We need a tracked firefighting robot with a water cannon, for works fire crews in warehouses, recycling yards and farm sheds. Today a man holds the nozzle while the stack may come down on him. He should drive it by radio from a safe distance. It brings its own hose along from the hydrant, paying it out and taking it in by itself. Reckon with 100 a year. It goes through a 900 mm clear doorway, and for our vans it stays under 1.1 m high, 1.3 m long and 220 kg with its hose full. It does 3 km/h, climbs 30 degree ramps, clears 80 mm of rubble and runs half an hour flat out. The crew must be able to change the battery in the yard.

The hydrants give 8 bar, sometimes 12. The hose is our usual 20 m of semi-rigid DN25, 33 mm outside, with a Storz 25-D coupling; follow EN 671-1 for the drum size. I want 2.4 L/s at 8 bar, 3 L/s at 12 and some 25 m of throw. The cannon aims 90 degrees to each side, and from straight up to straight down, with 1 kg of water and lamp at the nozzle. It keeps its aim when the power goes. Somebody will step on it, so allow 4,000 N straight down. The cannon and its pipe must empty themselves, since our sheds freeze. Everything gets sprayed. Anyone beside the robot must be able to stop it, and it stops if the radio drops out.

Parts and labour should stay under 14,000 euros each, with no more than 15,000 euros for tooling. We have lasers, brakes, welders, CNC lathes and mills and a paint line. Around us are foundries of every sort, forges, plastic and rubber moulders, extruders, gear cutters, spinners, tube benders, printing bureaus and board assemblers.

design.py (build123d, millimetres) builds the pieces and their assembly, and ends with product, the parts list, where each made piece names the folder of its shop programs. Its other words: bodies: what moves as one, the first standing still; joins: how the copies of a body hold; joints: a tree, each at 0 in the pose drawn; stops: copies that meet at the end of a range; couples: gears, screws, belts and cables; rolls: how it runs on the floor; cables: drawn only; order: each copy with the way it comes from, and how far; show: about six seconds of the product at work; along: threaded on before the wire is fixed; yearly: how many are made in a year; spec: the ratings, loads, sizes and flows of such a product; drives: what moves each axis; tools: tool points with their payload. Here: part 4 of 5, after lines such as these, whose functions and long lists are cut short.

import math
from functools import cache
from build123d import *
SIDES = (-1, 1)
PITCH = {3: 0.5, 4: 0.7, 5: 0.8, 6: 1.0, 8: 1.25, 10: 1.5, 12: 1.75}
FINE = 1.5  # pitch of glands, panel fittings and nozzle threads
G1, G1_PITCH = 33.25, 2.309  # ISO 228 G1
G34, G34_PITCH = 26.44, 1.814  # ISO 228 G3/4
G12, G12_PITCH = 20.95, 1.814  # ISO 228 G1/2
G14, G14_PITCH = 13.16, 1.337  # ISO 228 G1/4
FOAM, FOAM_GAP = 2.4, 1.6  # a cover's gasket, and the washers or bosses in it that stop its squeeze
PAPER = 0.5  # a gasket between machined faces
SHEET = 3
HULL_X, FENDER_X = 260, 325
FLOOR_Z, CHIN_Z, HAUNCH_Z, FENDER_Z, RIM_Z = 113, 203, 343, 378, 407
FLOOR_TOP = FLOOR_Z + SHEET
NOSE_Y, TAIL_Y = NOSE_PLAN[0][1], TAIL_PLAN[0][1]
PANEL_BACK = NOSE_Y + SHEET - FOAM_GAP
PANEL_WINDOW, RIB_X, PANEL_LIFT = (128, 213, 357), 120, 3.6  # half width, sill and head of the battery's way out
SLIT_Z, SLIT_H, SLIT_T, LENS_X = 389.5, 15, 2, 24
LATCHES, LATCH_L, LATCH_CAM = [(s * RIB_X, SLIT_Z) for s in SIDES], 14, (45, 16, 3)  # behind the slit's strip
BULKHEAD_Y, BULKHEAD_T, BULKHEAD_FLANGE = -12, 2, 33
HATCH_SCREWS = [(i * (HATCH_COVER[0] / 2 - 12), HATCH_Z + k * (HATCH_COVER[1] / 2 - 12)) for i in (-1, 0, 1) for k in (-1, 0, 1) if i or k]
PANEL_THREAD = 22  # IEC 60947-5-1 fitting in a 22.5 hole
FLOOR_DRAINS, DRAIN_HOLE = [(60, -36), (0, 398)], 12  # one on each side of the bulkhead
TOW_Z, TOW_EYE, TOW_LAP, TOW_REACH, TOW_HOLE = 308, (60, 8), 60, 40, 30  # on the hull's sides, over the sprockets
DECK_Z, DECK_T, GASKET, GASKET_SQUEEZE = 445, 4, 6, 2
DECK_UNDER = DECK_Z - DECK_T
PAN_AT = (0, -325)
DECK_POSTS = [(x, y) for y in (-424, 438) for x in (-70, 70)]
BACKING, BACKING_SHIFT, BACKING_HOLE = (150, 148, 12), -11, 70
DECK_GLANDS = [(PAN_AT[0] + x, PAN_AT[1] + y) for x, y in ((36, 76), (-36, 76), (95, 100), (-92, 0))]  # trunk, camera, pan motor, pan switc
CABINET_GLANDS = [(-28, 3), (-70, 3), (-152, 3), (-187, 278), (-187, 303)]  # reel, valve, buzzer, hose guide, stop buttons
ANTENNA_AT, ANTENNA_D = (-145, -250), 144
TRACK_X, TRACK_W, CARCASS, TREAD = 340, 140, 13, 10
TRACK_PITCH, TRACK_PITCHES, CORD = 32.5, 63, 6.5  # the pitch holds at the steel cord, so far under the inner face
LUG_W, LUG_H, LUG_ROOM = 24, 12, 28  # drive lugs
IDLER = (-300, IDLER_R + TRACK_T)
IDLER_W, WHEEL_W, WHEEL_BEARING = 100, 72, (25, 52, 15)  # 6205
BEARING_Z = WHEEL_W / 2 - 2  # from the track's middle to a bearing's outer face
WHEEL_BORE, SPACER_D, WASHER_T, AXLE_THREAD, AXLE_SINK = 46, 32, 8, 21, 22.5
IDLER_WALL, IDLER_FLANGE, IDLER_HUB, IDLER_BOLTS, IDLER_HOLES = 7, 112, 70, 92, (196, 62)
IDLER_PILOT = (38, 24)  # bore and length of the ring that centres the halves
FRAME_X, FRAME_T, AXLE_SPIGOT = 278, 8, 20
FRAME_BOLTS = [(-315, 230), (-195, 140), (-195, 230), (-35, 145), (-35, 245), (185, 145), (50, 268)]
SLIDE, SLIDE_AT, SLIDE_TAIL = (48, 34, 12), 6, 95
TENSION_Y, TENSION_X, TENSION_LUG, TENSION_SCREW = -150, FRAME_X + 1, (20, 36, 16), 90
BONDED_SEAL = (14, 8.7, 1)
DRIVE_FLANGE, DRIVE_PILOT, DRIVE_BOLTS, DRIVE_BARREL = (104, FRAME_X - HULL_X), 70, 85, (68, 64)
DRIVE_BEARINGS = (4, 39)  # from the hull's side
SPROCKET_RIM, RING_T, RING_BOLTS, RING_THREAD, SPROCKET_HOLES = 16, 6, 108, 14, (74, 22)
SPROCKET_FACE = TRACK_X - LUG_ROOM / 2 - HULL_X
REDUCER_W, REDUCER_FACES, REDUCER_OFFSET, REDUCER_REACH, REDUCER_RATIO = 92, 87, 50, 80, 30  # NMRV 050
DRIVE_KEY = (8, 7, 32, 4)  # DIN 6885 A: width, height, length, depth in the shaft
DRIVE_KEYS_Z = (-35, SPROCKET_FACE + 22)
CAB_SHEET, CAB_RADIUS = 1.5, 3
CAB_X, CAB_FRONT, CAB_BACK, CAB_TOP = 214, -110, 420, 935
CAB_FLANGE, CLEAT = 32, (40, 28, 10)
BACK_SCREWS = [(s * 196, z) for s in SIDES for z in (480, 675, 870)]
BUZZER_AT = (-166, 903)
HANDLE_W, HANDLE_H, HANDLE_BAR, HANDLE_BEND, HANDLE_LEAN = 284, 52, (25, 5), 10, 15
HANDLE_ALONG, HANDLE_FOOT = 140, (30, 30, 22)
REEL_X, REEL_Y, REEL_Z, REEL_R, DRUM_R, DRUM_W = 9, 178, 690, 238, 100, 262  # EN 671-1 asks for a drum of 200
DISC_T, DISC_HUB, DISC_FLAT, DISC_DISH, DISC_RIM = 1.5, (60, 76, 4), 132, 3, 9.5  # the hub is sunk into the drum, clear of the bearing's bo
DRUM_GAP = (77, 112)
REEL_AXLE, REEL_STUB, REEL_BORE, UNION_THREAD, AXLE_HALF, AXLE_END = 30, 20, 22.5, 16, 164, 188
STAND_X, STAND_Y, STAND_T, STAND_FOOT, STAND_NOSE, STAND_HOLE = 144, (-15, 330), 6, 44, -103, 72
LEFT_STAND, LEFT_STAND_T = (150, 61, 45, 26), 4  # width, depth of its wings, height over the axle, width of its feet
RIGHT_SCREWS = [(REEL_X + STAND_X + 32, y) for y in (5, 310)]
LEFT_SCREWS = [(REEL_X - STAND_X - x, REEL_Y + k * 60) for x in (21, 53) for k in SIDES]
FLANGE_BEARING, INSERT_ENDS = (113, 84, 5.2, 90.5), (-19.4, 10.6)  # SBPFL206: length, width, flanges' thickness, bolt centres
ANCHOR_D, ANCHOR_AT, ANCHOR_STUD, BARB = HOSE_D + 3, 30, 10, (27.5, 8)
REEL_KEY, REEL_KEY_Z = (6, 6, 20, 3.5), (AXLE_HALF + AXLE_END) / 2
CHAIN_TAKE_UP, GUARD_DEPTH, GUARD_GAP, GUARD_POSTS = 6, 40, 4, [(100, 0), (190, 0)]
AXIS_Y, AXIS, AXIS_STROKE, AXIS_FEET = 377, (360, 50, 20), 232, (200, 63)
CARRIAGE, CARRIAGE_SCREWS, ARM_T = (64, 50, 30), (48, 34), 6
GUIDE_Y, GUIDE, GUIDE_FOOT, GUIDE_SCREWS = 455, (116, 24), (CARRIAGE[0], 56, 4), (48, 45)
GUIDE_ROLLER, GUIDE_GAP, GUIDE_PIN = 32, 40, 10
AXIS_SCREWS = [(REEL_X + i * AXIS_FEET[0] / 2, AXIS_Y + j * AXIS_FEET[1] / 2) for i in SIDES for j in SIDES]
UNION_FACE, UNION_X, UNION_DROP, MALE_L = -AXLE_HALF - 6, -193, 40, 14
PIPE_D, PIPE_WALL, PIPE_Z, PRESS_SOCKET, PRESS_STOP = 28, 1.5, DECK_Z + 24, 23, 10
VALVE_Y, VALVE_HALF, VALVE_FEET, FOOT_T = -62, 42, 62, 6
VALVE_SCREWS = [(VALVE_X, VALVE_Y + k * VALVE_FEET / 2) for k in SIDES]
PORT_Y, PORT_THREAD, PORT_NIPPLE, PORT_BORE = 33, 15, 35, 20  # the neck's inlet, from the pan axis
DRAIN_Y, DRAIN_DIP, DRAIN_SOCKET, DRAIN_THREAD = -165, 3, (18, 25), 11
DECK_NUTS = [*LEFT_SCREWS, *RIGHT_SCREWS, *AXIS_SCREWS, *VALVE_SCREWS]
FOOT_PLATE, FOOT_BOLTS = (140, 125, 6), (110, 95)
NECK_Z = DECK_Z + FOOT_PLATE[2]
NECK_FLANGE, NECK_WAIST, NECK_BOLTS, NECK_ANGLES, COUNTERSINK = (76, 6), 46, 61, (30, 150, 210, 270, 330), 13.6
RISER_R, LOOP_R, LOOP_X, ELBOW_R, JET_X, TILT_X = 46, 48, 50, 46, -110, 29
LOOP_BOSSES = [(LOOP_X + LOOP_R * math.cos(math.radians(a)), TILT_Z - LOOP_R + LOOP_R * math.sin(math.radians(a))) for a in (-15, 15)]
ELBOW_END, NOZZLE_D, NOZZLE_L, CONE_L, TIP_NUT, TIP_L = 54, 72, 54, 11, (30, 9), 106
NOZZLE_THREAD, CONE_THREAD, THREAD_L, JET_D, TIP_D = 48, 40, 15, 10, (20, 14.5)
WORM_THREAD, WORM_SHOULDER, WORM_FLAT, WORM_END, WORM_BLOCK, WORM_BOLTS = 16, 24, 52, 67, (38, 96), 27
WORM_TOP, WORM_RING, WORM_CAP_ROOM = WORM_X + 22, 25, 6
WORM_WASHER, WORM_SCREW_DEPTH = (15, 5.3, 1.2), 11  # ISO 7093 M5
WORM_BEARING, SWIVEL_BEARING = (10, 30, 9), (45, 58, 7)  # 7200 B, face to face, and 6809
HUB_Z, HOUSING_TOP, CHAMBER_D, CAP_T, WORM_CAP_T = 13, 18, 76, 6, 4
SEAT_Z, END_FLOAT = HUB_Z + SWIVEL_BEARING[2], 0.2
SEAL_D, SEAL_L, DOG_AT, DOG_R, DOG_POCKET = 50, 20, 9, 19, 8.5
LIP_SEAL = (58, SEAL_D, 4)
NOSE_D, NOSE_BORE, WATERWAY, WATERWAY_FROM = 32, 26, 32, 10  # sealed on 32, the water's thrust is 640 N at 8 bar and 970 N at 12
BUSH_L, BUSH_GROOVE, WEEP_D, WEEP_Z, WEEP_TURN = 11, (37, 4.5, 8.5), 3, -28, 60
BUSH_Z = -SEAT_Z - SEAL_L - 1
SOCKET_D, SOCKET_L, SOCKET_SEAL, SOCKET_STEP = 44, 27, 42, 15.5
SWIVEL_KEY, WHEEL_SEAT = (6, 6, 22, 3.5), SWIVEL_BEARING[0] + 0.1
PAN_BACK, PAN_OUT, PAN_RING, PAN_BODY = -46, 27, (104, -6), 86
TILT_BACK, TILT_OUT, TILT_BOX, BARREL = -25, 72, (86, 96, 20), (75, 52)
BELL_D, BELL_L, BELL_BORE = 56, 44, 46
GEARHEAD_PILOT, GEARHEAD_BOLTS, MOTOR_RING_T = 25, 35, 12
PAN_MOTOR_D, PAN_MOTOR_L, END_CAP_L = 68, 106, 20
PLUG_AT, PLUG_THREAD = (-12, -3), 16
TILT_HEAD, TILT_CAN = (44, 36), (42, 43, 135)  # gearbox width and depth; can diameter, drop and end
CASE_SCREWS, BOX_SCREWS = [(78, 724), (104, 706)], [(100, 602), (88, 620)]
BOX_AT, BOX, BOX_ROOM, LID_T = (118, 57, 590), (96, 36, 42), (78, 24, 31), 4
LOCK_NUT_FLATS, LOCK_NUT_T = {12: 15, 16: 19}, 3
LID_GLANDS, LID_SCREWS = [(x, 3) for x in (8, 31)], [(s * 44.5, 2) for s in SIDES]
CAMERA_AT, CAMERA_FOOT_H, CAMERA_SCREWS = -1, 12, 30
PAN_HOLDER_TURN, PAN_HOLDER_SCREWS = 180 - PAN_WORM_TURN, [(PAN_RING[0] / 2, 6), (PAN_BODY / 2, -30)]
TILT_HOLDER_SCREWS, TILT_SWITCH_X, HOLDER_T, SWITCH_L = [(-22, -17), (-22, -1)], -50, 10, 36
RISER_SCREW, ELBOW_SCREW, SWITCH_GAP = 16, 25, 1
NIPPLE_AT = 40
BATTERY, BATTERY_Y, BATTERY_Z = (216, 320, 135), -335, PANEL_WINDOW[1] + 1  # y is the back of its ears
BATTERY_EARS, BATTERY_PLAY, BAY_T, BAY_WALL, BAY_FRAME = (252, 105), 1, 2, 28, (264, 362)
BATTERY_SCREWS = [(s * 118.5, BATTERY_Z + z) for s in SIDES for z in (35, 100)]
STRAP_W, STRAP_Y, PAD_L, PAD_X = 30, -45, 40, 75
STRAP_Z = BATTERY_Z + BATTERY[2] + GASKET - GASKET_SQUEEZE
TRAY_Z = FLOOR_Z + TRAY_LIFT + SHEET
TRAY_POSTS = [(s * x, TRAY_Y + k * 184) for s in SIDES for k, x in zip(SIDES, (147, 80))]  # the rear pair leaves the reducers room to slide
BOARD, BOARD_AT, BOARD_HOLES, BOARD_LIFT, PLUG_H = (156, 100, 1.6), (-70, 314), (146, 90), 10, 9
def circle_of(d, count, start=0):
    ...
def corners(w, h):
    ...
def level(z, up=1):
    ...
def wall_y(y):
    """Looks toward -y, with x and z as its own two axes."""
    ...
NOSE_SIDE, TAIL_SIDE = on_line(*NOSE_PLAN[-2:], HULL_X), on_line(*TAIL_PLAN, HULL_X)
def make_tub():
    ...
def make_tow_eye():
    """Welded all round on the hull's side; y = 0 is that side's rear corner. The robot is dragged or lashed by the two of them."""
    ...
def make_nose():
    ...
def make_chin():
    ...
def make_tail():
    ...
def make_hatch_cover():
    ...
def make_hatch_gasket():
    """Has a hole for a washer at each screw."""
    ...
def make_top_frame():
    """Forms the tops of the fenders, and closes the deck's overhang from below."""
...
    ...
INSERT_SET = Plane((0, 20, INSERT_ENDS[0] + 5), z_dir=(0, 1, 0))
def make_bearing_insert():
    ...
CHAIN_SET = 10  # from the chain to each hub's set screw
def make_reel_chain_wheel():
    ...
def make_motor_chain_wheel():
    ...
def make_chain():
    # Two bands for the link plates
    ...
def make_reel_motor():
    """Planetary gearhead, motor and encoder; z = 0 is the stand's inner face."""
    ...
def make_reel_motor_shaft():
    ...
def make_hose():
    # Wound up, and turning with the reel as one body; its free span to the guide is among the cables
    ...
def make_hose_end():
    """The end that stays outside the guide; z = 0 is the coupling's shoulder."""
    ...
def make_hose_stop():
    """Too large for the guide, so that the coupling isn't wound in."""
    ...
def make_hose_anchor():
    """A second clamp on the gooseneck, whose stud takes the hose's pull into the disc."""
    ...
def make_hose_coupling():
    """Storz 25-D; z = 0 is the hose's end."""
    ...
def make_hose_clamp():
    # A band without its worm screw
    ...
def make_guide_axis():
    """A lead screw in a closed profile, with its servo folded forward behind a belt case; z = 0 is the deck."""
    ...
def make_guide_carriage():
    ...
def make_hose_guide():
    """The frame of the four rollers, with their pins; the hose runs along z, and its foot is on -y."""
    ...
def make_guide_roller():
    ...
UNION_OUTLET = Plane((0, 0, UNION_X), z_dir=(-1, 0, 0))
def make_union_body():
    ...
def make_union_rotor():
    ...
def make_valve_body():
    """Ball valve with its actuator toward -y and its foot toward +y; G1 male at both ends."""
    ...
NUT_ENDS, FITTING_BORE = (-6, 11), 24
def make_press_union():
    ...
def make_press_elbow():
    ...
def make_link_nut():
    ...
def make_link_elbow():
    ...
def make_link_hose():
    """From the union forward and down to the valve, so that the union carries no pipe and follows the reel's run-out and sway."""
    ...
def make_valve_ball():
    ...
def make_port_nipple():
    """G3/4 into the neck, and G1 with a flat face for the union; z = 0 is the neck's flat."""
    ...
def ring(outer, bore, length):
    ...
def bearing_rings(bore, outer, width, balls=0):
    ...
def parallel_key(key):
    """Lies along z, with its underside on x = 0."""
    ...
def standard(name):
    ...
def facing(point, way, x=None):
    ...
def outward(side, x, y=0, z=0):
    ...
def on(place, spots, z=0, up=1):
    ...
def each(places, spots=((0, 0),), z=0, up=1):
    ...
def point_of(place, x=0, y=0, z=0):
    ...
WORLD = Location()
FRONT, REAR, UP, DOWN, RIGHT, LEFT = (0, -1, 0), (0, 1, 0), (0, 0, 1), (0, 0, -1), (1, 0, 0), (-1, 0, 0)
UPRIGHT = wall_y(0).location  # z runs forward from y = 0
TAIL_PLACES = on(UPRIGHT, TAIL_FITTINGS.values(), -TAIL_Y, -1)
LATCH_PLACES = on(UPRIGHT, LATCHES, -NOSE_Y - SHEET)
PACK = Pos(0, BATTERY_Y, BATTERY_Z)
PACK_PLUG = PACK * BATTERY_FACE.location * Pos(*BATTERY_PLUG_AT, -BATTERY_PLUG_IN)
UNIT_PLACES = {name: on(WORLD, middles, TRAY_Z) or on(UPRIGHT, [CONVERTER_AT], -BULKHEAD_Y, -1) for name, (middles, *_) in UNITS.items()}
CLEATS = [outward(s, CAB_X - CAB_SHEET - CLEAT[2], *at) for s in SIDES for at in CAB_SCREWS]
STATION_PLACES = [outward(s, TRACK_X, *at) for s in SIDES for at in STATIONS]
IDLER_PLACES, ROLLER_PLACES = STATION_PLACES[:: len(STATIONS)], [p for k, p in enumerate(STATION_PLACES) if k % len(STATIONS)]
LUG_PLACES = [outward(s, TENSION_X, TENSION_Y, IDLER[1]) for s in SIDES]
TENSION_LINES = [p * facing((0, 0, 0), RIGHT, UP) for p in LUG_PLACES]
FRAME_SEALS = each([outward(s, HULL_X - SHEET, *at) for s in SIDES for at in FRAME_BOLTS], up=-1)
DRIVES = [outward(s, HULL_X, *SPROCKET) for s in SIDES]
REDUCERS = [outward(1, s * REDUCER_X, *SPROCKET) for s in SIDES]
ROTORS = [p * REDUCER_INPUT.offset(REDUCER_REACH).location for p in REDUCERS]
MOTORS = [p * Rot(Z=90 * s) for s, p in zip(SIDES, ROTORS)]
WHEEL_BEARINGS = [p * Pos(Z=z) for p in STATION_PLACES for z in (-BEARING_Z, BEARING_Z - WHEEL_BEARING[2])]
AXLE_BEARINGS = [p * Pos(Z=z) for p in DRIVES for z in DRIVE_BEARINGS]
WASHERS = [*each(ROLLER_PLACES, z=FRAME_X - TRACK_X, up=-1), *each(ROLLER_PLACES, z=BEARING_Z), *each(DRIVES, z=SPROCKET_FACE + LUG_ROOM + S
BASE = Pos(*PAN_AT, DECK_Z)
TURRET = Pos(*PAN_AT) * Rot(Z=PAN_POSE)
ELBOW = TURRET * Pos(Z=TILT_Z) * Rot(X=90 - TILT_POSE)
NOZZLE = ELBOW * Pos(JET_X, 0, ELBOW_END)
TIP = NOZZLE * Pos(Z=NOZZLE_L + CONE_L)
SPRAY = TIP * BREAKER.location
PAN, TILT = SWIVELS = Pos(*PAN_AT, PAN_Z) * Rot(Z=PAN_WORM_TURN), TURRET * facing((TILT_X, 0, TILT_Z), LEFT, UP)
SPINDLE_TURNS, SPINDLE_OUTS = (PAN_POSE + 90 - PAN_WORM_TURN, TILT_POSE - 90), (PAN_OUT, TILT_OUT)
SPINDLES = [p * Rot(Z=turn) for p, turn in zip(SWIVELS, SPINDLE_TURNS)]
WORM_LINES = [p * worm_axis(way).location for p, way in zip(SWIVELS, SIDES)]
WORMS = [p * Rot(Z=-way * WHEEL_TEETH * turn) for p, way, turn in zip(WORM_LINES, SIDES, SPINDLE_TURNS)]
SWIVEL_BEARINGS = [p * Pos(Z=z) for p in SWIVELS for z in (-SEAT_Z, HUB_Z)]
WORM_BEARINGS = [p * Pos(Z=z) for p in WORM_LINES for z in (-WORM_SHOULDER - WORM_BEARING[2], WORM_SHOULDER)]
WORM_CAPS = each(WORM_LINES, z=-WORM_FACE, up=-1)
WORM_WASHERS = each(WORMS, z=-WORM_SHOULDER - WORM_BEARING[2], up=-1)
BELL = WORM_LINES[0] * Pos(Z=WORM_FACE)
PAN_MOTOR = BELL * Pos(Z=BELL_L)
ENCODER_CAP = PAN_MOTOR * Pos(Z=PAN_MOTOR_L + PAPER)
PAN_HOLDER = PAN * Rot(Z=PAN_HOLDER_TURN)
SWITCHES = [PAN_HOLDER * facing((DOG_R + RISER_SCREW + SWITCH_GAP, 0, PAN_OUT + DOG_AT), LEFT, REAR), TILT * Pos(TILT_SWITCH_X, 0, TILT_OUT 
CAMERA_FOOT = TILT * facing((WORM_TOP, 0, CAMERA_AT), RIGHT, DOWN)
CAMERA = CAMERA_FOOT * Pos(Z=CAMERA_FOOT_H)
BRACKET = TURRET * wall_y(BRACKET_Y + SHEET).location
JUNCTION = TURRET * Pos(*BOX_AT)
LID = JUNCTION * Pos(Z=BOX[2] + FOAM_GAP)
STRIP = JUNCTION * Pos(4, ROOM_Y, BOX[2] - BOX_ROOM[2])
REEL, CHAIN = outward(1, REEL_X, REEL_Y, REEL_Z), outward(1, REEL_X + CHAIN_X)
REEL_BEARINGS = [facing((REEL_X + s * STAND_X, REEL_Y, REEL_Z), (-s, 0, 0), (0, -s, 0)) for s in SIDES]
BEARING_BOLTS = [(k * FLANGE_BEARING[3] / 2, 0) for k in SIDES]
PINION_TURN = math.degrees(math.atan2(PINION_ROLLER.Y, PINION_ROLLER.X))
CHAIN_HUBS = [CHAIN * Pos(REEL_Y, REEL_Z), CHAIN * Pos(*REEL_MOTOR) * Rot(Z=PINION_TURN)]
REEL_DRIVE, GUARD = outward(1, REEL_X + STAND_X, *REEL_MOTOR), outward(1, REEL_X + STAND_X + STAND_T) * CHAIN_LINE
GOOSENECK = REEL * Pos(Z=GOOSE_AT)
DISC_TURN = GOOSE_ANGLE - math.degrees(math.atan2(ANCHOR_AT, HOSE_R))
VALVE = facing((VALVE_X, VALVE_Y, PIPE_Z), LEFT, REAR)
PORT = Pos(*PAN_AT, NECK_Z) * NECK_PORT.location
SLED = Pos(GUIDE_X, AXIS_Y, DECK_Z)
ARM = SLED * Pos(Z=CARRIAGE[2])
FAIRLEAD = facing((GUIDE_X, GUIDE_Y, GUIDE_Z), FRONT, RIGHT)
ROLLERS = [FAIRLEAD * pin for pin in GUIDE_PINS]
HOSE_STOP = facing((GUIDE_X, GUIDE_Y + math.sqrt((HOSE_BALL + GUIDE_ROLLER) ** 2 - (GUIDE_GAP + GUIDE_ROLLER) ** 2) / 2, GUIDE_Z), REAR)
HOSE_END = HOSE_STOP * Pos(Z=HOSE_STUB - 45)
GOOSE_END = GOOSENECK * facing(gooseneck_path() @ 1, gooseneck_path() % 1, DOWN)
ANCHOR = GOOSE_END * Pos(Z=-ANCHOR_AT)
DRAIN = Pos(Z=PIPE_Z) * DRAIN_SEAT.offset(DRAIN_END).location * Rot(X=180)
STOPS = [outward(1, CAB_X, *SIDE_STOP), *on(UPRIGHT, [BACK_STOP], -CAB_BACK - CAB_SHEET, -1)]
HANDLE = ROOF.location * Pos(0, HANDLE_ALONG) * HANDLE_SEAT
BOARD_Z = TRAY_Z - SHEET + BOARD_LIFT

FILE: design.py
# Machine screws without a nylon-insert nut, and the spray screw's grip, are set in with threadlocker; pipe threads and the housings' inlet flanges with sealant.
STANDARD = {
    "Battery screw": "ISO4762 M6x12", "Battery nut": "CLINCH M6", "Latch nut": "ISO4035 M12x1.5", "Tray post": "STANDOFF M6x20", "Tray screw": "ISO7380 M6x12",
    "Unit screw": "ISO7380 M4x10", "Unit nut": "CLINCH M4", "Board post": "STANDOFF M3x10", "Board screw": "ISO7380 M3x6", "Camera nut": "ISO4035 M12x1.5", "Fitting nut": "NUT M22x1.5", "Stud nut": "ISO4035 M16x1.5",
    "Hatch screw": "ISO7380 M6x12", "Hatch nut": "CLINCH M6", "Cover washer": "ISO7089 M6",
    "Deck screw": "ISO7380 M6x20", "Deck nut": "CLINCH M6", "Deck gland": "GLAND M16", "Cabinet gland": "GLAND M12", "Cabinet screw": "ISO7380 M6x12", "Stand screw": "ISO7380 M6x16",
    "Axle bolt": "ISO10642 M10x25", "Idler bolt": "ISO4762 M6x50", "Idler nut": "ISO7040 M6", "Idler axle bolt": "ISO4017 M10x120", "Tension screw": f"ISO4017 M10x{TENSION_SCREW}", "Tension nut": "ISO4035 M10",
    "Drive bolt": "ISO4762 M8x40", "Motor screw": "ISO4762 M5x16", "Ring screw": "ISO7380 M6x16",
    "Foot bolt": "ISO7380 M8x25", "Neck screw": "ISO10642 M6x20", "Neck nut": "ISO7040 M6", "Pan inlet screw": "ISO4762 M4x40", "Tilt inlet screw": "ISO4762 M4x20", "Cap screw": "ISO4762 M4x12",
    "Worm screw": "ISO7380 M5x10", "Worm cap screw": "ISO7380 M4x12", "Bell screw": "ISO4762 M4x16", "Gearhead screw": "ISO4762 M4x20", "Pilot screw": "ISO7380 M4x12", "Encoder cap screw": "ISO7380 M3x25", "Tilt motor screw": "ISO4762 M4x45",
    "Holder screw": "ISO4762 M4x16", "Switch nut": "ISO4035 M8x1", "Riser set screw": f"ISO4026 M8x{RISER_SCREW}", "Elbow set screw": f"ISO4762 M8x{ELBOW_SCREW}", "Lamp screw": "ISO7380 M6x8",
    "Camera screw": "ISO4762 M4x10", "Aiming nut": "ISO4035 M12x1.5", "Bracket screw": "ISO7380 M5x12",
    "Case screw": "TAPPING 2.9x9.5", "Lid screw": "TAPPING 2.9x13", "Trunk gland": "GLAND M16", "Lid gland": "GLAND M12", "Running seal": f"ORING {NOSE_D - 1}x3", "Socket seal": "ORING 37x3", "Pin seal": "ORING 5x1.5",
    "Bearing bolt": "ISO4017 M10x25", "Bearing nut": "ISO7040 M10", "Hub screw": "ISO4026 M6x10", "Insert screw": "ISO4026 M5x5", "Reel motor screw": "ISO7380 M5x16", "Guard screw": "ISO7380 M5x10",
    "Back screw": "ISO7380 M5x10", "Arm screw": "ISO7380 M5x12", "Guide screw": "ISO7380 M5x10", "Back nut": "CLINCH M5", "Handle screw": "ISO7380 M6x16", "Bail screw": "ISO7380 M5x16", "Anchor nut": "ISO7040 M6",
}


def std(name, places):
    return put_at(standard(STANDARD[name]), places)


def put_at(shape, places):
    return [place * shape for place in places]


if __name__ == "__main__":
    wheel_inner, wheel_outer = bearing_rings(*WHEEL_BEARING)
    swivel_inner, swivel_outer = bearing_rings(*SWIVEL_BEARING, balls=3.5)
    worm_inner, worm_outer = bearing_rings(*WORM_BEARING, balls=6)
    lens = [(LENS_X, SLIT_Z)]
    assembly = Compound(children=[
        WORLD * make_tub(),  # Tub-1
        WORLD * make_nose(),  # Nose-1
        WORLD * make_chin(),  # Chin-1
        WORLD * make_tail(),  # Tail-1
        WORLD * make_bulkhead(),  # Bulkhead-1
        Pos(Z=RIM_Z) * make_top_frame(),  # Top frame-1
        *put_at(make_tow_eye(), [facing((s * HULL_X, TAIL_SIDE[1], TOW_Z), (s, 0, 0), (0, 0, -s)) for s in SIDES]),  # Tow eye
        *put_at(make_floor_drain(), on(WORLD, FLOOR_DRAINS, FLOOR_TOP)),  # Floor drain
        wall_y(NOSE_Y + 2 * SHEET).location * make_panel_frame(),  # Panel frame-1
        wall_y(PANEL_BACK).location * make_front_panel(),  # Front panel-1
        wall_y(PANEL_BACK + FOAM).location * make_panel_gasket(),  # Panel gasket-1
        *put_at(make_panel_rib(), [outward(1, s * RIB_X - SHEET / 2) for s in SIDES]),  # Panel rib
        wall_y(NOSE_Y + SHEET).location * Pos(0, SLIT_Z) * make_slit_strip(),  # Slit strip-1
        *put_at(make_panel_latch(), LATCH_PLACES),  # Panel latch
        *put_at(make_latch_cam(), LATCH_PLACES),  # Latch cam
        *std("Latch nut", each(LATCH_PLACES, z=-SHEET, up=-1)),  # Latch nut
        *put_at(make_front_camera(), on(UPRIGHT, lens, -NOSE_Y - SHEET)),  # Front camera
        *std("Camera nut", on(UPRIGHT, lens, -NOSE_Y - 2 * SHEET, -1)),  # Camera nut
        TAIL_PLACES[0] * make_isolator(),  # Isolator-1
        TAIL_PLACES[1] * make_charge_socket(),  # Charge socket-1
        *std("Fitting nut", each(TAIL_PLACES, z=-SHEET, up=-1) + each(STOPS, z=-CAB_SHEET, up=-1)),  # Fitting nut
        wall_y(TAIL_Y + FOAM_GAP + SHEET).location * make_hatch_cover(),  # Hatch cover-1
        wall_y(TAIL_Y + FOAM_GAP).location * make_hatch_gasket(),  # Hatch gasket-1
        *std("Cover washer", on(UPRIGHT, HATCH_SCREWS, -TAIL_Y, -1)),  # Cover washer
        *std("Hatch screw", on(UPRIGHT, HATCH_SCREWS, -TAIL_Y - FOAM_GAP - SHEET, -1)),  # Hatch screw
        *std("Hatch nut", on(UPRIGHT, HATCH_SCREWS, SHEET - TAIL_Y)),  # Hatch nut

        wall_y(BATTERY_Y + SHEET).location * make_battery_frame(),  # Battery frame-1
        Pos(Z=BATTERY_Z - BAY_T) * make_battery_tray(),  # Battery tray-1
        PACK * make_battery(),  # Battery-1
        PACK_PLUG * make_battery_plug(),  # Battery plug-1
        Pos(0, STRAP_Y) * make_battery_strap(),  # Battery strap-1
        *put_at(make_strap_pad(), [Pos(s * PAD_X, STRAP_Y, STRAP_Z - GASKET) for s in SIDES]),  # Strap pad
        *std("Battery screw", on(UPRIGHT, BATTERY_SCREWS, SHEET - BATTERY_Y)),  # Battery screw
        *std("Battery nut", on(UPRIGHT, BATTERY_SCREWS, -SHEET - BATTERY_Y, -1)),  # Battery nut
        Pos(Z=TRAY_Z - SHEET) * make_electronics_tray(),  # Electronics tray-1
        *std("Tray post", on(WORLD, TRAY_POSTS, FLOOR_Z)),  # Tray post
        *std("Tray screw", on(WORLD, TRAY_POSTS, TRAY_Z)),  # Tray screw
        *put_at(make_unit("Computer"), UNIT_PLACES["Computer"]),  # Computer
        *put_at(make_unit("Drive controller"), UNIT_PLACES["Drive controller"]),  # Drive controller
        *put_at(make_unit("Converter"), UNIT_PLACES["Converter"]),  # Converter
        *put_at(make_unit("Contactor"), UNIT_PLACES["Contactor"]),  # Contactor
        *put_at(make_unit("Precharge unit"), UNIT_PLACES["Precharge unit"]),  # Precharge unit
        *put_at(make_unit("Stop receiver"), UNIT_PLACES["Stop receiver"]),  # Stop receiver
        *put_at(make_unit("Fuse box"), UNIT_PLACES["Fuse box"]),  # Fuse box
        *put_at(make_unit("Inertial unit"), UNIT_PLACES["Inertial unit"]),  # Inertial unit
        *std("Unit screw", on(WORLD, UNIT_SCREWS, TRAY_Z + SHEET) + on(UPRIGHT, CONVERTER_SCREWS, -BULKHEAD_Y - SHEET, -1)),  # Unit screw
        *std("Unit nut", on(WORLD, UNIT_SCREWS, TRAY_Z - SHEET, -1) + on(UPRIGHT, CONVERTER_SCREWS, BULKHEAD_T - BULKHEAD_Y)),  # Unit nut
        Pos(*BOARD_AT, BOARD_Z) * make_monitor_board(),  # Monitor board-1
        *std("Board post", on(WORLD, BOARD_POSTS, TRAY_Z - SHEET)),  # Board post
        *std("Board screw", on(WORLD, BOARD_POSTS, BOARD_Z + BOARD[2])),  # Board screw

        *put_at(make_track(), [outward(1, s * TRACK_X) for s in SIDES]),  # Track
        *put_at(make_track_frame(), [outward(1, s * (FRAME_X + FRAME_T / 2) - FRAME_T / 2) for s in SIDES]),  # Track frame
        *put_at(make_frame_spacer(), [outward(s, HULL_X, *at) for s in SIDES for at in FRAME_BOLTS]),  # Frame spacer
        *put_at(ring(*BONDED_SEAL), FRAME_SEALS),  # Bonded seal
        *put_at(make_frame_bolt(), each(FRAME_SEALS, z=BONDED_SEAL[2])),  # Frame bolt
        *put_at(make_wheel_axle(), each(ROLLER_PLACES, z=FRAME_X + FRAME_T - TRACK_X)),  # Wheel axle
        *put_at(make_idler_axle(), each(IDLER_PLACES, z=FRAME_X + FRAME_T - TRACK_X)),  # Idler axle
        *put_at(make_idler_slide(), each(IDLER_PLACES, z=FRAME_X - TRACK_X)),  # Idler slide
        *put_at(wheel_inner, WHEEL_BEARINGS),  # Wheel bearing inner
        *put_at(wheel_outer, WHEEL_BEARINGS),  # Wheel bearing outer
        *put_at(make_wheel_spacer(), each(STATION_PLACES, z=WHEEL_BEARING[2] - BEARING_Z)),  # Wheel spacer
        *put_at(make_road_wheel(), ROLLER_PLACES),  # Road wheel
        *put_at(make_idler_half(), [p * Rot(X=turn) for p in IDLER_PLACES for turn in (0, 180)]),  # Idler half
        *put_at(make_idler_pilot(), each(IDLER_PLACES, z=-IDLER_PILOT[1] / 2)),  # Idler pilot
        *std("Idler bolt", each(IDLER_PLACES, circle_of(IDLER_BOLTS, 4), LUG_ROOM / 2 + IDLER_WALL)),  # Idler bolt
        *std("Idler nut", each(IDLER_PLACES, circle_of(IDLER_BOLTS, 4), -LUG_ROOM / 2 - IDLER_WALL, -1)),  # Idler nut
        *put_at(make_end_washer(), WASHERS[:-2]),  # End washer
        *put_at(make_idler_washer(), WASHERS[-2:]),  # Idler washer
        *std("Axle bolt", each(WASHERS[:-2], z=WASHER_T)),  # Axle bolt
        *std("Idler axle bolt", each(WASHERS[-2:], z=WASHER_T)),  # Idler axle bolt
        *put_at(make_tension_lug(), LUG_PLACES),  # Tension lug
        *std("Tension screw", each(TENSION_LINES, z=IDLER[0] + SLIDE_TAIL + TENSION_SCREW - TENSION_Y)),  # Tension screw
        *std("Tension nut", each(TENSION_LINES, z=TENSION_LUG[0] / 2)),  # Tension nut

        *put_at(make_reducer_case(), REDUCERS),  # Reducer case
        *put_at(make_reducer_output(), REDUCERS),  # Reducer output
        *put_at(make_reducer_input(), each(ROTORS, z=-REDUCER_REACH)),  # Reducer input
        *put_at(make_drive_motor(), MOTORS),  # Drive motor
        *put_at(make_drive_rotor(), ROTORS),  # Drive rotor
        *std("Motor screw", each(MOTORS, MOTOR_SCREWS, 9)),  # Motor screw
        *put_at(make_drive_gasket(), DRIVES),  # Drive gasket
        *put_at(make_drive_housing(), DRIVES),  # Drive housing
        *std("Drive bolt", each(DRIVES, circle_of(DRIVE_BOLTS, 4, 45), DRIVE_FLANGE[1] + FRAME_T)),  # Drive bolt
        *put_at(make_drive_axle(), DRIVES),  # Drive axle
        *put_at(parallel_key(DRIVE_KEY), [p * Pos(WHEEL_BEARING[0] / 2 - DRIVE_KEY[3], 0, z) for p in DRIVES for z in DRIVE_KEYS_Z]),  # Drive key
        *put_at(wheel_inner, AXLE_BEARINGS),  # Drive bearing inner
        *put_at(wheel_outer, AXLE_BEARINGS),  # Drive bearing outer
        *put_at(make_drive_spacer(), each(DRIVES, z=DRIVE_BEARINGS[0] + WHEEL_BEARING[2])),  # Drive spacer
        *put_at(make_seal_sleeve(), each(DRIVES, z=DRIVE_BEARINGS[1] + WHEEL_BEARING[2])),  # Seal sleeve
        *put_at(ring(WHEEL_BEARING[1], SPACER_D, 7), each(DRIVES, z=DRIVE_BARREL[1] - 8.5)),  # Lip seal
        *put_at(make_sprocket(), each(DRIVES, z=SPROCKET_FACE)),  # Sprocket
        *put_at(make_sprocket_ring(), each(DRIVES, z=SPROCKET_FACE - RING_T)),  # Sprocket ring
        *std("Ring screw", each(DRIVES, circle_of(RING_BOLTS, 4, 45), SPROCKET_FACE - RING_T, -1)),  # Ring screw

        WORLD * make_deck(),  # Deck-1
        Pos(Z=RIM_Z + SHEET) * make_deck_gasket(),  # Deck gasket-1
        Pos(*PAN_AT, DECK_UNDER - BACKING[2]) * make_backing_plate(),  # Backing plate-1
        *put_at(make_deck_rib(), [wall_y(REEL_Y + (k * (LEFT_STAND[0] - LEFT_STAND_T) + DECK_T) / 2).location * Pos(0, DECK_UNDER) for k in SIDES]),  # Deck rib
        *put_at(make_cleat(), CLEATS),  # Cleat
        *put_at(make_deck_post(), on(WORLD, DECK_POSTS, RIM_Z + SHEET)),  # Deck post
        *std("Deck screw", on(WORLD, DECK_POSTS, RIM_Z, -1)),  # Deck screw
        *std("Deck nut", on(WORLD, DECK_NUTS, DECK_UNDER, -1)),  # Deck nut
        *std("Deck gland", on(WORLD, DECK_GLANDS, DECK_Z)),  # Deck gland
        *put_at(lock_nut(16), on(WORLD, DECK_GLANDS, DECK_UNDER, -1)),  # Deck gland nut
        *std("Cabinet gland", on(WORLD, CABINET_GLANDS, DECK_Z)),  # Cabinet gland
        *put_at(lock_nut(12), on(WORLD, CABINET_GLANDS, DECK_UNDER, -1)),  # Cabinet gland nut
        Pos(*ANTENNA_AT, DECK_Z) * make_antenna(),  # Antenna-1
        *std("Stud nut", on(WORLD, [ANTENNA_AT], DECK_UNDER, -1) + on(UPRIGHT, [BUZZER_AT], -CAB_FRONT - 2 * CAB_SHEET, -1)),  # Stud nut

        BASE * make_foot_plate(),  # Foot plate-1
        *std("Foot bolt", on(BASE, corners(*FOOT_BOLTS), FOOT_PLATE[2])),  # Foot bolt
        Pos(*PAN_AT, NECK_Z) * make_neck(),  # Neck-1
        *std("Neck screw", each(on(BASE, NECK_SCREWS), up=-1)),  # Neck screw
        *std("Neck nut", [BASE * Rot(Z=a) * Pos(NECK_BOLTS / 2, 0, FOOT_PLATE[2] + NECK_FLANGE[1]) * Rot(Z=90) for a in NECK_ANGLES]),  # Neck nut
        PAN * make_pan_housing(),  # Pan housing-1
        TILT * make_tilt_housing(),  # Tilt housing-1
        PAN * make_pan_cap(),  # Pan cap-1
        TILT * make_tilt_cap(),  # Tilt cap-1
        *put_at(make_cap_gasket(), each(SWIVELS, z=HOUSING_TOP)),  # Cap gasket
        *std("Pan inlet screw", on(PAN, PAN_INLET_SCREWS, -HUB_Z)),  # Pan inlet screw
        *std("Tilt inlet screw", on(TILT, INLET_SCREWS, -HUB_Z)),  # Tilt inlet screw
        *std("Cap screw", each(SWIVELS, CAP_SCREWS, HOUSING_TOP + CAP_T)),  # Cap screw
        SPINDLES[0] * make_pan_spindle(),  # Pan spindle-1
        SPINDLES[1] * make_tilt_spindle(),  # Tilt spindle-1
        SPINDLES[0] * Pos(Z=SEAT_Z) * make_pan_sleeve(),  # Pan sleeve-1
        SPINDLES[1] * Pos(Z=SEAT_Z) * make_tilt_sleeve(),  # Tilt sleeve-1
        *put_at(make_worm_wheel(), SPINDLES),  # Worm wheel
        *put_at(parallel_key(SWIVEL_KEY), each(SPINDLES, [(SWIVEL_BEARING[0] / 2 - SWIVEL_KEY[3], 0)])),  # Swivel key
        *put_at(swivel_inner, SWIVEL_BEARINGS),  # Swivel bearing inner
        *put_at(swivel_outer, SWIVEL_BEARINGS),  # Swivel bearing outer
        *put_at(make_seal_bush(), each(SWIVELS, z=BUSH_Z)),  # Seal bush
        *std("Running seal", each(SWIVELS, z=BUSH_Z + sum(BUSH_GROOVE[1:]) / 2)),  # Running seal
        *std("Socket seal", [p * Pos(Z=out + SOCKET_L - 5) for p, out in zip(SWIVELS, SPINDLE_OUTS)]),  # Socket seal
        *put_at(ring(*LIP_SEAL), [PAN * Pos(Z=PAN_OUT - 1 - LIP_SEAL[2]), TILT * Pos(Z=BARREL[1] - LIP_SEAL[2])]),  # Swivel seal
        *put_at(make_worm(), WORMS),  # Worm
        *put_at(worm_inner, WORM_BEARINGS),  # Worm bearing inner
        *put_at(worm_outer, WORM_BEARINGS),  # Worm bearing outer
        *put_at(ring(*WORM_WASHER), WORM_WASHERS),  # Worm washer
        *std("Worm screw", each(WORM_WASHERS, z=WORM_WASHER[2])),  # Worm screw
        *put_at(make_worm_gasket(), [p * Pos(Z=z) for p in WORM_LINES for z in (-WORM_FACE, WORM_HALF)]),  # Worm gasket
        *put_at(make_worm_cap(), WORM_CAPS),  # Worm cap
        *std("Worm cap screw", each(WORM_CAPS, WORM_SCREWS, WORM_CAP_T)),  # Worm cap screw
        BELL * make_motor_bell(),  # Motor bell-1
        PAN_MOTOR * Pos(Z=-FOAM_GAP) * make_bell_gasket(),  # Bell gasket-1
        *std("Bell screw", on(BELL, WORM_SCREWS, 8)),  # Bell screw
        *std("Pilot screw", [BELL * plane.location for plane in BELL_SCREWS]),  # Pilot screw
        WORMS[0] * Pos(Z=WORM_END - 10) * make_coupling(),  # Coupling-1
        PAN_MOTOR * make_pan_motor(),  # Pan motor-1
        PAN_MOTOR * Pos(Z=-MOTOR_RING_T) * make_motor_ring(),  # Motor ring-1
        *std("Gearhead screw", on(PAN_MOTOR, GEARHEAD_SCREWS, -MOTOR_RING_T, -1)),  # Gearhead screw
        WORMS[0] * Pos(Z=WORM_FACE + BELL_L) * make_pan_motor_shaft(),  # Pan motor shaft-1
        PAN_MOTOR * Pos(Z=28) * Rot(Z=35) * make_band_clamp(),  # Band clamp-1
        ENCODER_CAP * make_encoder_cap(),  # Encoder cap-1
        ENCODER_CAP * Pos(Z=-PAPER) * make_encoder_gasket(),  # Encoder gasket-1
        *std("Encoder cap screw", on(ENCODER_CAP, END_CAP_SCREWS, END_CAP_L)),  # Encoder cap screw
        WORM_LINES[1] * Pos(Z=WORM_FACE) * make_worm_sleeve(),  # Worm sleeve-1
        TURRET * make_tilt_motor(),  # Tilt motor-1
        WORMS[1] * Pos(Z=WORM_FACE) * make_tilt_motor_output(),  # Tilt motor output-1
        *std("Tilt motor screw", on(WORM_LINES[1], WORM_SCREWS, WORM_FACE + TILT_HEAD[1])),  # Tilt motor screw
        PAN_HOLDER * make_pan_switch_holder(),  # Pan switch holder-1
        TILT * make_tilt_switch_holder(),  # Tilt switch holder-1
        *std("Holder screw", [PAN_HOLDER * facing((r + HOLDER_T, 0, z), RIGHT) for r, z in PAN_HOLDER_SCREWS] + [TILT * facing((-TILT_BOX[0] / 2 - HOLDER_T, *at), LEFT) for at in TILT_HOLDER_SCREWS]),  # Holder screw
        *put_at(make_switch(), SWITCHES),  # Limit switch
        *std("Switch nut", [SWITCHES[0] * Pos(Z=z) for z in (-28, -14)] + [SWITCHES[1] * Pos(Z=z) for z in (-15.5, -29.5)]),  # Switch nut
        TURRET * make_loop(),  # Loop-1
        *std("Riser set screw", [TURRET * facing((0, k * (DOG_R + RISER_SCREW), RISER_Z + DOG_AT), (0, k, 0)) for k in SIDES]),  # Riser set screw
        TILT * wall_y(-TILT_BOX[1] / 2).location * Pos(*PLUG_AT) * make_grease_plug(),  # Grease plug-1
        *put_at(make_nipple(), [TILT * facing((BARREL[0] / 2, 0, NIPPLE_AT), RIGHT), PAN * facing((WORM_TOP, 0, 0), RIGHT)]),  # Grease nipple
        CAMERA_FOOT * make_camera_foot(),  # Camera foot-1
        *std("Camera screw", on(CAMERA_FOOT, [(0, k * CAMERA_SCREWS / 2) for k in SIDES], 4)),  # Camera screw
        CAMERA * make_flame_camera(),  # Flame camera-1
        *std("Aiming nut", [CAMERA * Rot(X=180)]),  # Aiming nut
        CAMERA * wall_y(-20).location * Pos(-16, 20) * make_camera_lens(),  # Camera lens-1
        BRACKET * make_monitor_bracket(),  # Monitor bracket-1
        *std("Bracket screw", on(BRACKET, LOOP_BOSSES, up=-1)),  # Bracket screw
        TURRET * make_motor_case(),  # Motor case-1
        JUNCTION * make_junction_box(),  # Junction box-1
        LID * make_junction_lid(),  # Junction lid-1
        LID * Pos(Z=-FOAM) * make_lid_gasket(),  # Lid gasket-1
        STRIP * make_terminal_strip(),  # Terminal strip-1
        *std("Case screw", on(BRACKET, CASE_SCREWS + BOX_SCREWS, SHEET)),  # Case screw
        *std("Lid screw", on(LID, LID_SCREWS, LID_T) + [STRIP * Pos(Z=4)]),  # Lid screw
        *std("Trunk gland", [JUNCTION * TRUNK_SEAT.location]),  # Trunk gland
        JUNCTION * TRUNK_SEAT.location * Pos(Z=-LID_T - LOCK_NUT_T) * lock_nut(16),  # Trunk gland nut-1
        *std("Lid gland", on(LID, LID_GLANDS, LID_T)),  # Lid gland
        *put_at(lock_nut(12), [place * Rot(Z=90) for place in on(LID, LID_GLANDS, -LOCK_NUT_T)]),  # Lid gland nut
        ELBOW * make_elbow(),  # Elbow-1
        *std("Elbow set screw", [ELBOW * facing((DOG_X, 0, k * (DOG_R + ELBOW_SCREW)), (0, 0, k)) for k in SIDES]),  # Elbow set screw
        *std("Lamp screw", [ELBOW * LAMP_SEAT.location]),  # Lamp screw
        NOZZLE * make_nozzle_body(),  # Nozzle body-1
        NOZZLE * Pos(Z=NOZZLE_L) * make_nozzle_cone(),  # Nozzle cone-1
        TIP * make_tip_nut(),  # Tip nut-1
        TIP * make_tip(),  # Tip-1
        SPRAY * make_breaker_bush(),  # Breaker bush-1

        SPRAY * make_seal_follower(),  # Seal follower-1
        SPRAY * make_breaker_nut(),  # Breaker nut-1
        SPRAY * make_breaker_pin(),  # Breaker pin-1
        SPRAY * make_breaker_grip(),  # Breaker grip-1
        *std("Pin seal", [SPRAY * Pos(Z=24.9)]),  # Pin seal

        WORLD * make_left_reel_stand(),  # Left reel stand-1
        WORLD * make_right_reel_stand(),  # Right reel stand-1
        *std("Stand screw", on(WORLD, LEFT_SCREWS, DECK_Z + LEFT_STAND_T) + on(WORLD, RIGHT_SCREWS, DECK_Z + STAND_T) + on(WORLD, AXIS_SCREWS + VALVE_SCREWS, DECK_Z + FOOT_T)),  # Stand screw
        *put_at(make_flange_bearing(), REEL_BEARINGS),  # Flange bearing
        *put_at(make_bearing_insert(), REEL_BEARINGS),  # Bearing insert
        *std("Insert screw", [p * INSERT_SET.offset(-0.02).location for p in REEL_BEARINGS]),  # Insert screw
        *std("Bearing bolt", each(REEL_BEARINGS, BEARING_BOLTS, FLANGE_BEARING[2])),  # Bearing bolt
        *std("Bearing nut", on(REEL_BEARINGS[0], BEARING_BOLTS, -LEFT_STAND_T, -1) + on(REEL_BEARINGS[1], BEARING_BOLTS, -STAND_T, -1)),  # Bearing nut
        REEL * make_reel_axle(),  # Reel axle-1
        *put_at(make_reel_disc(), [REEL * Rot(Z=DISC_TURN) * Rot(X=turn) * Pos(Z=DRUM_W / 2) for turn in (180, 0)]),  # Reel disc
        REEL * Pos(Z=-DRUM_W / 2) * Rot(Z=DRUM_GAP[1]) * make_reel_drum(),  # Reel drum-1
        GOOSENECK * make_gooseneck(),  # Gooseneck-1
        GOOSE_END * Pos(Z=-BARB[1]) * make_hose_barb(),  # Hose barb-1
        REEL * make_hose(),  # Hose-1
        ANCHOR * make_hose_anchor(),  # Hose anchor-1
        *std("Anchor nut", [ANCHOR * facing((ANCHOR_D / 2 + DISC_T, 0, 0), RIGHT)]),  # Anchor nut
        HOSE_END * make_hose_end(),  # Hose end-1
        HOSE_STOP * make_hose_stop(),  # Hose stop-1
        *put_at(make_hose_clamp(), each([GOOSE_END, HOSE_END], z=-18)),  # Hose clamp
        HOSE_END * make_hose_coupling(),  # Hose coupling-1
        REEL * Pos(REEL_STUB / 2 - REEL_KEY[3], 0, REEL_KEY_Z) * parallel_key(REEL_KEY),  # Reel key-1
        CHAIN_HUBS[0] * make_reel_chain_wheel(),  # Reel chain wheel-1
        CHAIN_HUBS[1] * make_motor_chain_wheel(),  # Motor chain wheel-1
        *std("Hub screw", [p * facing((-r, 0, CHAIN_SET), LEFT) for p, r in zip(CHAIN_HUBS, (20, 16))]),  # Hub screw
        CHAIN * make_chain(),  # Chain-1
        REEL_DRIVE * make_reel_motor(),  # Reel motor-1
        REEL_DRIVE * Rot(Z=PINION_TURN) * make_reel_motor_shaft(),  # Reel motor shaft-1
        *std("Reel motor screw", on(REEL_DRIVE, REEL_MOTOR_SCREWS, STAND_T)),  # Reel motor screw
        GUARD * make_chain_guard(),  # Chain guard-1
        *put_at(make_guard_post(), on(GUARD, GUARD_POSTS)),  # Guard post
        *std("Guard screw", on(GUARD, GUARD_POSTS, GUARD_DEPTH + CAB_SHEET)),  # Guard screw
        Pos(REEL_X, AXIS_Y, DECK_Z) * make_guide_axis(),  # Guide axis-1
        SLED * make_guide_carriage(),  # Guide carriage-1
        ARM * make_guide_arm(),  # Guide arm-1
        *std("Arm screw", on(ARM, corners(*CARRIAGE_SCREWS), ARM_T)),  # Arm screw
        FAIRLEAD * make_hose_guide(),  # Hose guide-1
        *put_at(make_guide_roller(), ROLLERS),  # Guide roller
        *std("Guide screw", on(ARM, ARM_THREADS, ARM_T + GUIDE_FOOT[2])),  # Guide screw
        REEL * make_union_body(),  # Union body-1
        REEL * make_union_rotor(),  # Union rotor-1
        facing(point_of(REEL * UNION_OUTLET.location, z=UNION_DROP + MALE_L), REAR, UP) * make_link_nut(),  # Link nut-1
        WORLD * make_link_hose(),  # Link hose-1
        facing(point_of(VALVE, z=VALVE_HALF), RIGHT, UP) * make_link_elbow(),  # Link elbow-1
        VALVE * make_valve_body(),  # Valve body-1
        VALVE * make_valve_ball(),  # Valve ball-1
        facing(point_of(VALVE, z=-VALVE_HALF), LEFT, FRONT) * make_press_elbow(),  # Press elbow-1
        Pos(Z=PIPE_Z) * make_feed_pipe(),  # Feed pipe-1
        DRAIN * make_drain_socket(),  # Drain socket-1
        DRAIN * make_drain_valve(),  # Drain valve-1
        PORT * Pos(Z=PORT_NIPPLE) * Rot(X=180) * make_press_union(),  # Press union-1
        PORT * make_port_nipple(),  # Port nipple-1

        WORLD * make_cabinet_roof(),  # Cabinet roof-1
        WORLD * make_left_cabinet_side(),  # Left cabinet side-1
        WORLD * make_right_cabinet_side(),  # Right cabinet side-1
        wall_y(CAB_FRONT + 2 * CAB_SHEET).location * make_cabinet_front(),  # Cabinet front-1
        wall_y(CAB_BACK + CAB_SHEET).location * make_cabinet_back(),  # Cabinet back-1
        *std("Cabinet screw", each(CLEATS, z=CLEAT[2] + CAB_SHEET)),  # Cabinet screw
        *std("Back screw", on(UPRIGHT, BACK_SCREWS, -CAB_BACK - CAB_SHEET, -1)),  # Back screw
        *std("Back nut", on(UPRIGHT, BACK_SCREWS, CAB_SHEET - CAB_BACK)),  # Back nut
        *put_at(make_buzzer(), on(UPRIGHT, [BUZZER_AT], -CAB_FRONT - CAB_SHEET)),  # Buzzer
        *put_at(make_stop_button(), STOPS),  # Stop button
        HANDLE * make_handle(),  # Handle-1
        *std("Bail screw", [HANDLE * outward(s, HANDLE_W / 2, *at) for s in SIDES for at in HANDLE_HOLES]),  # Bail screw
        *put_at(make_handle_foot(), on(ROOF.location, HANDLE_FEET)),  # Handle foot
        ROOF.location * Pos(0, HANDLE_ALONG, -CAB_SHEET) * make_handle_rail(),  # Handle rail-1
        *std("Handle screw", on(ROOF.location, HANDLE_FEET, -CAB_SHEET - SHEET, -1)),  # Handle screw
    ])


# The product

HULL_PAINT, DECK_PAINT, CABINET_PAINT, WHITE, BLACK, ANODISED = "#45474a paint", "#5a5e65 paint", "#303133 paint", "#ececec paint", "#1b1b1c paint", "black anodised"
STEEL, ALU, SHEET_ALU, CAST_ALU, STAINLESS = "mild steel S235", "aluminium 6061-T6", "aluminium 5052-H32", "aluminium A356", "stainless steel 304"


def made(material, finish, *names, **more):
    return {name: {"folder": name.lower().replace(" ", "_"), "material": material, "finish": finish, **more} for name in names}


def thread(male, d, pitch, start, end, place=WORLD):
    start, end = (point_of(place, *(p if isinstance(p, tuple) else (0, 0, p))) for p in (start, end))
    return {"male": male, "d": d, "pitch": pitch, "from": start, "to": end}


def nuts_in(place, spots, d, depth):
    return [thread(False, d, PITCH[d], 0, -depth, there) for there in on(place, spots)]


def bought(what, finish, grams, *threads, **more):
    return {"bought": what, "finish": finish, "grams": grams, **({"threads": list(threads)} if threads else {}), **more}


REDUCER = "worm reducer NMRV 050, 30:1, hollow output 25"
DRIVE_MOTOR = "brushless motor 80 frame 48 V 750 W 3000 rpm with spring brake and 1024-line encoder"
PAN_GEARMOTOR = "planetary gear motor 24 V 60 W 150 rpm 3.1 N m with multi-turn absolute encoder, IP67"
TILT_GEARMOTOR = "right-angle gear motor 24 V 30 W 60 rpm 2.7 N m with multi-turn absolute encoder and potted lead, IP67"
REEL_GEARMOTOR = "planetary gear motor 80 round 24 V 125 W 200 rpm 6 N m with multi-turn absolute encoder, IP65"
GUIDE_AXIS = f"linear axis with lead screw and cover strip, stroke {AXIS_STROKE}, 300 N, 50 mm/s, with RS-485 servo 24 V 30 W and absolute encoder, IP65"
ROLLER_GUIDE = f"four-roller hose guide, opening {GUIDE_GAP} x {GUIDE_GAP}, rollers {GUIDE_ROLLER}"
LINK_HOSE = "pressure hose assembly DN25, EPDM, 16 bar, with stainless G1 loose nuts and flat seals, one on an elbow"
LATCH = "sealed quarter-turn cam latch M12 with detents and a hexagon socket, cam 45"
HOSE = "semi-rigid fire hose DN25 EN 694, 20 m, with a Storz 25-D coupling"
FLAME_CAMERA = "flame and video camera, Ethernet with PoE 48 V 3 W, IP67"
UNION, PILLOW = "rotary union DN20, rotor M24 x 1.5, side outlet G1, 16 bar", "stainless pressed flange bearing unit SSBPFL206 with set screws"
BALL_VALVE = "motor ball valve DN25 24 V 15 W, 16 bar, 6 s, IP67, with a foot, shuts by itself without power"
WORM_THRUST = "angular contact ball bearing 7200 B-2RS 10 x 30 x 9"
LOOSE_NUT = thread(False, G1, G1_PITCH, NUT_ENDS[1], 0)

PIECES = {
    **made(STEEL, HULL_PAINT, "Tub", "Nose", "Chin", "Tail", "Bulkhead", "Top frame", "Panel frame", "Battery frame", "Battery tray", "Battery strap"),
    **made("structural steel S355", HULL_PAINT, "Tow eye"),
    **made(STEEL, "#55575a paint", "Front panel", "Panel rib"),
    **made(SHEET_ALU, DECK_PAINT, "Deck", "Backing plate", "Deck rib", "Cleat"),
    **made(ALU, DECK_PAINT, "Deck post"),
    **made(SHEET_ALU, HULL_PAINT, "Hatch cover"),
    **made(SHEET_ALU, CABINET_PAINT, "Cabinet roof", "Left cabinet side", "Right cabinet side", "Cabinet front", "Cabinet back", "Handle rail"),
    **made(STEEL, BLACK, "Foot plate"),
    **made("structural steel S355", BLACK, "Track frame"),
    **made(STEEL, "zinc steel", "End washer", "Idler washer", "Wheel spacer", "Drive spacer"),
    **made("steel C45", "zinc steel", "Wheel axle", "Idler axle", "Drive axle"),
    **made(SHEET_ALU, "aluminium", "Electronics tray", "Left reel stand", "Right reel stand", "Sprocket ring", "Chain guard", "Guide arm"),
    **made(SHEET_ALU, WHITE, "Monitor bracket"),
    **made(ALU, "aluminium", "Drive housing", "Sprocket", "Idler pilot", "Encoder cap", "Worm sleeve", "Motor ring"),
    **made(ALU, ANODISED, "Road wheel", "Frame spacer", "Handle foot", "Pan sleeve", "Tilt sleeve", "Motor bell"),
    **made(ALU, WHITE, "Pan housing", "Pan cap", "Tilt cap", "Worm cap"),
    **made(CAST_ALU, BLACK, "Idler half"),
    **made(CAST_ALU, WHITE, "Loop"),
    **made(STAINLESS, "stainless steel", "Seal sleeve", "Pan spindle", "Tilt spindle", "Seal bush", "Reel axle", "Reel disc", "Reel drum", "Gooseneck", "Hose barb", "Feed pipe", "Handle"),
    **made("case-hardening steel 16MnCr5", "steel", "Worm"),
    **made("phosphor bronze", "bronze", "Worm wheel"),
    **made("card", "grey card", "Drive gasket", "Cap gasket", "Worm gasket", "Encoder gasket"),  # oil-proof gasket paper
    **made("acrylic", "black plastic", "Slit strip"),
    **made("foam", "black rubber", "Deck gasket", "Panel gasket", "Hatch gasket", "Bell gasket", "Lid gasket", "Strap pad"),  # closed-cell EPDM
    **made("brass C360", "brass", "Seal follower"),
    **made("PA12", WHITE, "Motor case", "Junction box", "Junction lid", "Pan switch holder", "Tilt switch holder"),
    **made("FR4", "green plastic", "Monitor board"),
    **made(STEEL, BLACK, "Tension lug", threads=[thread(False, 10, PITCH[10], *((k * TENSION_LUG[0] / 2, 0, 0) for k in SIDES))]),
    **made(STEEL, "zinc steel", "Idler slide"),
    **made(ALU, "aluminium", "Neck", threads=[thread(False, G34, G34_PITCH, 0, -PORT_THREAD, NECK_PORT.location)]),
    **made(ALU, ANODISED, "Camera foot", threads=[thread(True, 12, FINE, 6.5, CAMERA_FOOT_H + 12)]),
    **made(ALU, WHITE, "Tilt housing", threads=[thread(False, PLUG_THREAD, FINE, 0, -11, wall_y(-TILT_BOX[1] / 2).location * Pos(*PLUG_AT))]),
    **made(ALU, WHITE, "Grease plug", threads=[thread(True, PLUG_THREAD, FINE, -2.5, -9)]),
    **made(CAST_ALU, WHITE, "Elbow", threads=[thread(False, NOZZLE_THREAD, FINE, 0, -THREAD_L, Pos(JET_X, 0, ELBOW_END))]),
    **made(ALU, WHITE, "Nozzle body", threads=[thread(True, NOZZLE_THREAD, FINE, -3, -12), thread(False, CONE_THREAD, FINE, NOZZLE_L, NOZZLE_L - THREAD_L)]),
    **made(ALU, ANODISED, "Nozzle cone", threads=[thread(True, CONE_THREAD, FINE, -3, -13), thread(False, G12, G12_PITCH, CONE_L, -4)]),
    **made(ALU, "aluminium", "Tip nut", threads=[thread(False, G12, G12_PITCH, 0, TIP_NUT[1])]),
    **made(STAINLESS, "stainless steel", "Drain socket", threads=[thread(False, G14, G14_PITCH, 0, DRAIN_THREAD)]),
    **made("brass C360", "brass", "Tip", threads=[thread(True, G12, G12_PITCH, -12, TIP_NUT[1] + 1)]),
    **made("brass C360", "brass", "Breaker bush", threads=[thread(True, 10, 1, 19.5, 26), thread(False, 6, PITCH[6], 5.2, 15)]),
    **made("brass C360", "brass", "Breaker nut", threads=[thread(False, 10, 1, 20, 26)]),
    **made("stainless steel 303", "stainless steel", "Breaker pin", threads=[thread(True, 6, PITCH[6], 5, 23), thread(True, 5, PITCH[5], 38, 48)]),
    **made(ALU, "#b5332a paint", "Breaker grip", threads=[thread(False, 5, PITCH[5], 38, 48)]),

    **{name: {"bought": what} for name, what in STANDARD.items()},
    **{name: {"bought": what, "finish": "stainless steel"} for name, what in STANDARD.items() if what.startswith(("ISO", "TAPPING"))},
    "Panel latch": bought(LATCH, "black stainless steel", 9, thread(True, 12, FINE, 0, 4 - LATCH_L)),
    "Latch cam": bought(LATCH, "black stainless steel", 24),
    **{name: {"bought": STANDARD[name], "finish": "black stainless steel"} for name in ("Lamp screw", "Foot bolt", "Aiming nut", "Cabinet screw", "Hatch screw")},
    "Elbow set screw": {"bought": STANDARD["Elbow set screw"], "finish": WHITE},
    "Frame bolt": bought("flange bolt DIN 6921 M8 x 30, class 10.9", "zinc steel", 19, thread(True, 8, PITCH[8], 0, -30)),
    "Bonded seal": bought("bonded seal washer 8.7 x 14 x 1, steel with an NBR lip", "zinc steel", 0.6),
    "Guard post": bought(f"hexagon spacer M5 x {GUARD_DEPTH}, male and female, stainless", "stainless steel", 15, thread(True, 5, PITCH[5], 0, -7), thread(False, 5, PITCH[5], GUARD_DEPTH, GUARD_DEPTH - 11)),
    **{name: {"bought": STANDARD[name], "finish": "black plastic"} for name in ("Deck gland", "Cabinet gland")},
    "Fitting nut": bought("panel nut M22 x 1.5", "black plastic", 4, thread(False, PANEL_THREAD, FINE, 0, 5)),
    **{f"{use} bearing {part}": {"bought": "BEARING 6205"} for use in ("Wheel", "Drive") for part in ("inner", "outer")},  # 2RS, C3, greased for life
    "Worm bearing inner": bought(WORM_THRUST, "steel", 12),
    "Worm bearing outer": bought(WORM_THRUST, "steel", 20),
    "Swivel bearing inner": bought("ball bearing 6809-2RS stainless 45 x 58 x 7", "stainless steel", 18),
    "Swivel bearing outer": bought("ball bearing 6809-2RS stainless 45 x 58 x 7", "stainless steel", 22),
    "Lip seal": bought("shaft seal 32 x 52 x 7 NBR", "black rubber", 14, material="rubber NBR"),
    "Swivel seal": bought("shaft seal 50 x 58 x 4 NBR", "black rubber", 4, material="rubber NBR"),
    "Worm washer": bought("washer ISO 7093 M5 stainless", "stainless steel", 1.5),
    "Drive key": bought("parallel key DIN 6885 A 8 x 7 x 32", "steel", 13),
    "Swivel key": bought("parallel key DIN 6885 A 6 x 6 x 22 stainless", "stainless steel", 6),
    "Reel key": bought("parallel key DIN 6885 A 6 x 6 x 20 stainless", "stainless steel", 5),
    "Track": bought(f"rubber track {TRACK_W} wide, {TRACK_PITCHES} pitches of {TRACK_PITCH}, steel cord", "#3a3934 rubber", 7230, material="rubber NR"),
    "Reducer case": bought(REDUCER, "#8d98a3 paint", 2300, *(t for s in SIDES for t in nuts_in(level(s * REDUCER_FACES / 2, s).location, circle_of(DRIVE_BOLTS, 4, 45), 8, 12)),
                           *nuts_in(REDUCER_INPUT.offset(REDUCER_REACH).location, MOTOR_SCREWS, 5, 12)),
    "Reducer output": bought(REDUCER, "steel", 850),
    "Reducer input": bought(REDUCER, "steel", 350),
    "Drive motor": bought(DRIVE_MOTOR, BLACK, 2800),
    "Drive rotor": bought(DRIVE_MOTOR, "steel", 900),
    "Pan motor": bought(PAN_GEARMOTOR, "#16426f paint", 1350, *nuts_in(Pos(Z=PAN_MOTOR_L), END_CAP_SCREWS, 3, 9), *nuts_in(level(0, -1).location, GEARHEAD_SCREWS, 4, 10)),
    "Pan motor shaft": bought(PAN_GEARMOTOR, "steel", 18),
    "Tilt motor": bought(TILT_GEARMOTOR, BLACK, 700),
    "Tilt motor output": bought(TILT_GEARMOTOR, "steel", 40),
    "Reel motor": bought(REEL_GEARMOTOR, BLACK, 2600, *nuts_in(WORLD, REEL_MOTOR_SCREWS, 5, 12)),
    "Reel motor shaft": bought(REEL_GEARMOTOR, "steel", 60),
    "Guide axis": bought(GUIDE_AXIS, "aluminium", 1500),
    "Guide carriage": bought(GUIDE_AXIS, "aluminium", 190, *nuts_in(Pos(Z=CARRIAGE[2]), corners(*CARRIAGE_SCREWS), 5, 8)),
    "Hose guide": bought(ROLLER_GUIDE, "black plastic", 320),
    "Guide roller": bought(ROLLER_GUIDE, "white plastic", 40, material="acetal (POM)"),
    "Coupling": bought("Oldham coupling 20 x 22, stainless hubs and a bronze disc, rated 7 N m, with two D bores of 10", "stainless steel", 36),
    "Band clamp": bought("band clamp 68 stainless", "stainless steel", 35),
    **{f"{name} gland nut": bought(f"brass lock nut M{d} x 1.5 for a cable gland", "nickel", grams, thread(False, d, FINE, 0, LOCK_NUT_T)) for name, d, grams in (("Lid", 12, 2), ("Cabinet", 12, 2), ("Trunk", 16, 2.7), ("Deck", 16, 2.7))},
    "Limit switch": bought("inductive switch M8 x 1, 24 V, 4 mm, NPN open collector", "nickel", 12, thread(True, 8, 1, 0, -SWITCH_L)),
    "Grease nipple": bought("grease nipple M6, long", "brass", 8, thread(True, 6, PITCH[6], 0, -6)),
    "Flame camera": bought(FLAME_CAMERA, "#aab4b8 paint", 220, thread(False, 12, FINE, 0, 14)),
    "Camera lens": bought(FLAME_CAMERA, "black plastic", 6),
    "Terminal strip": bought("terminal strip, 8 poles, 10 A", "orange plastic", 18),
    "Antenna": bought("combined GNSS and radio antenna, stud M16", "black plastic", 420, thread(True, 16, FINE, 0, -14)),
    "Front camera": bought("bullet camera M12, 5 V 1 W", "nickel", 22, thread(True, 12, FINE, 0, -30)),
    "Buzzer": bought("alarm buzzer 16 mm, 24 V 0.5 W", "black plastic", 12, thread(True, 16, FINE, 0, -28)),
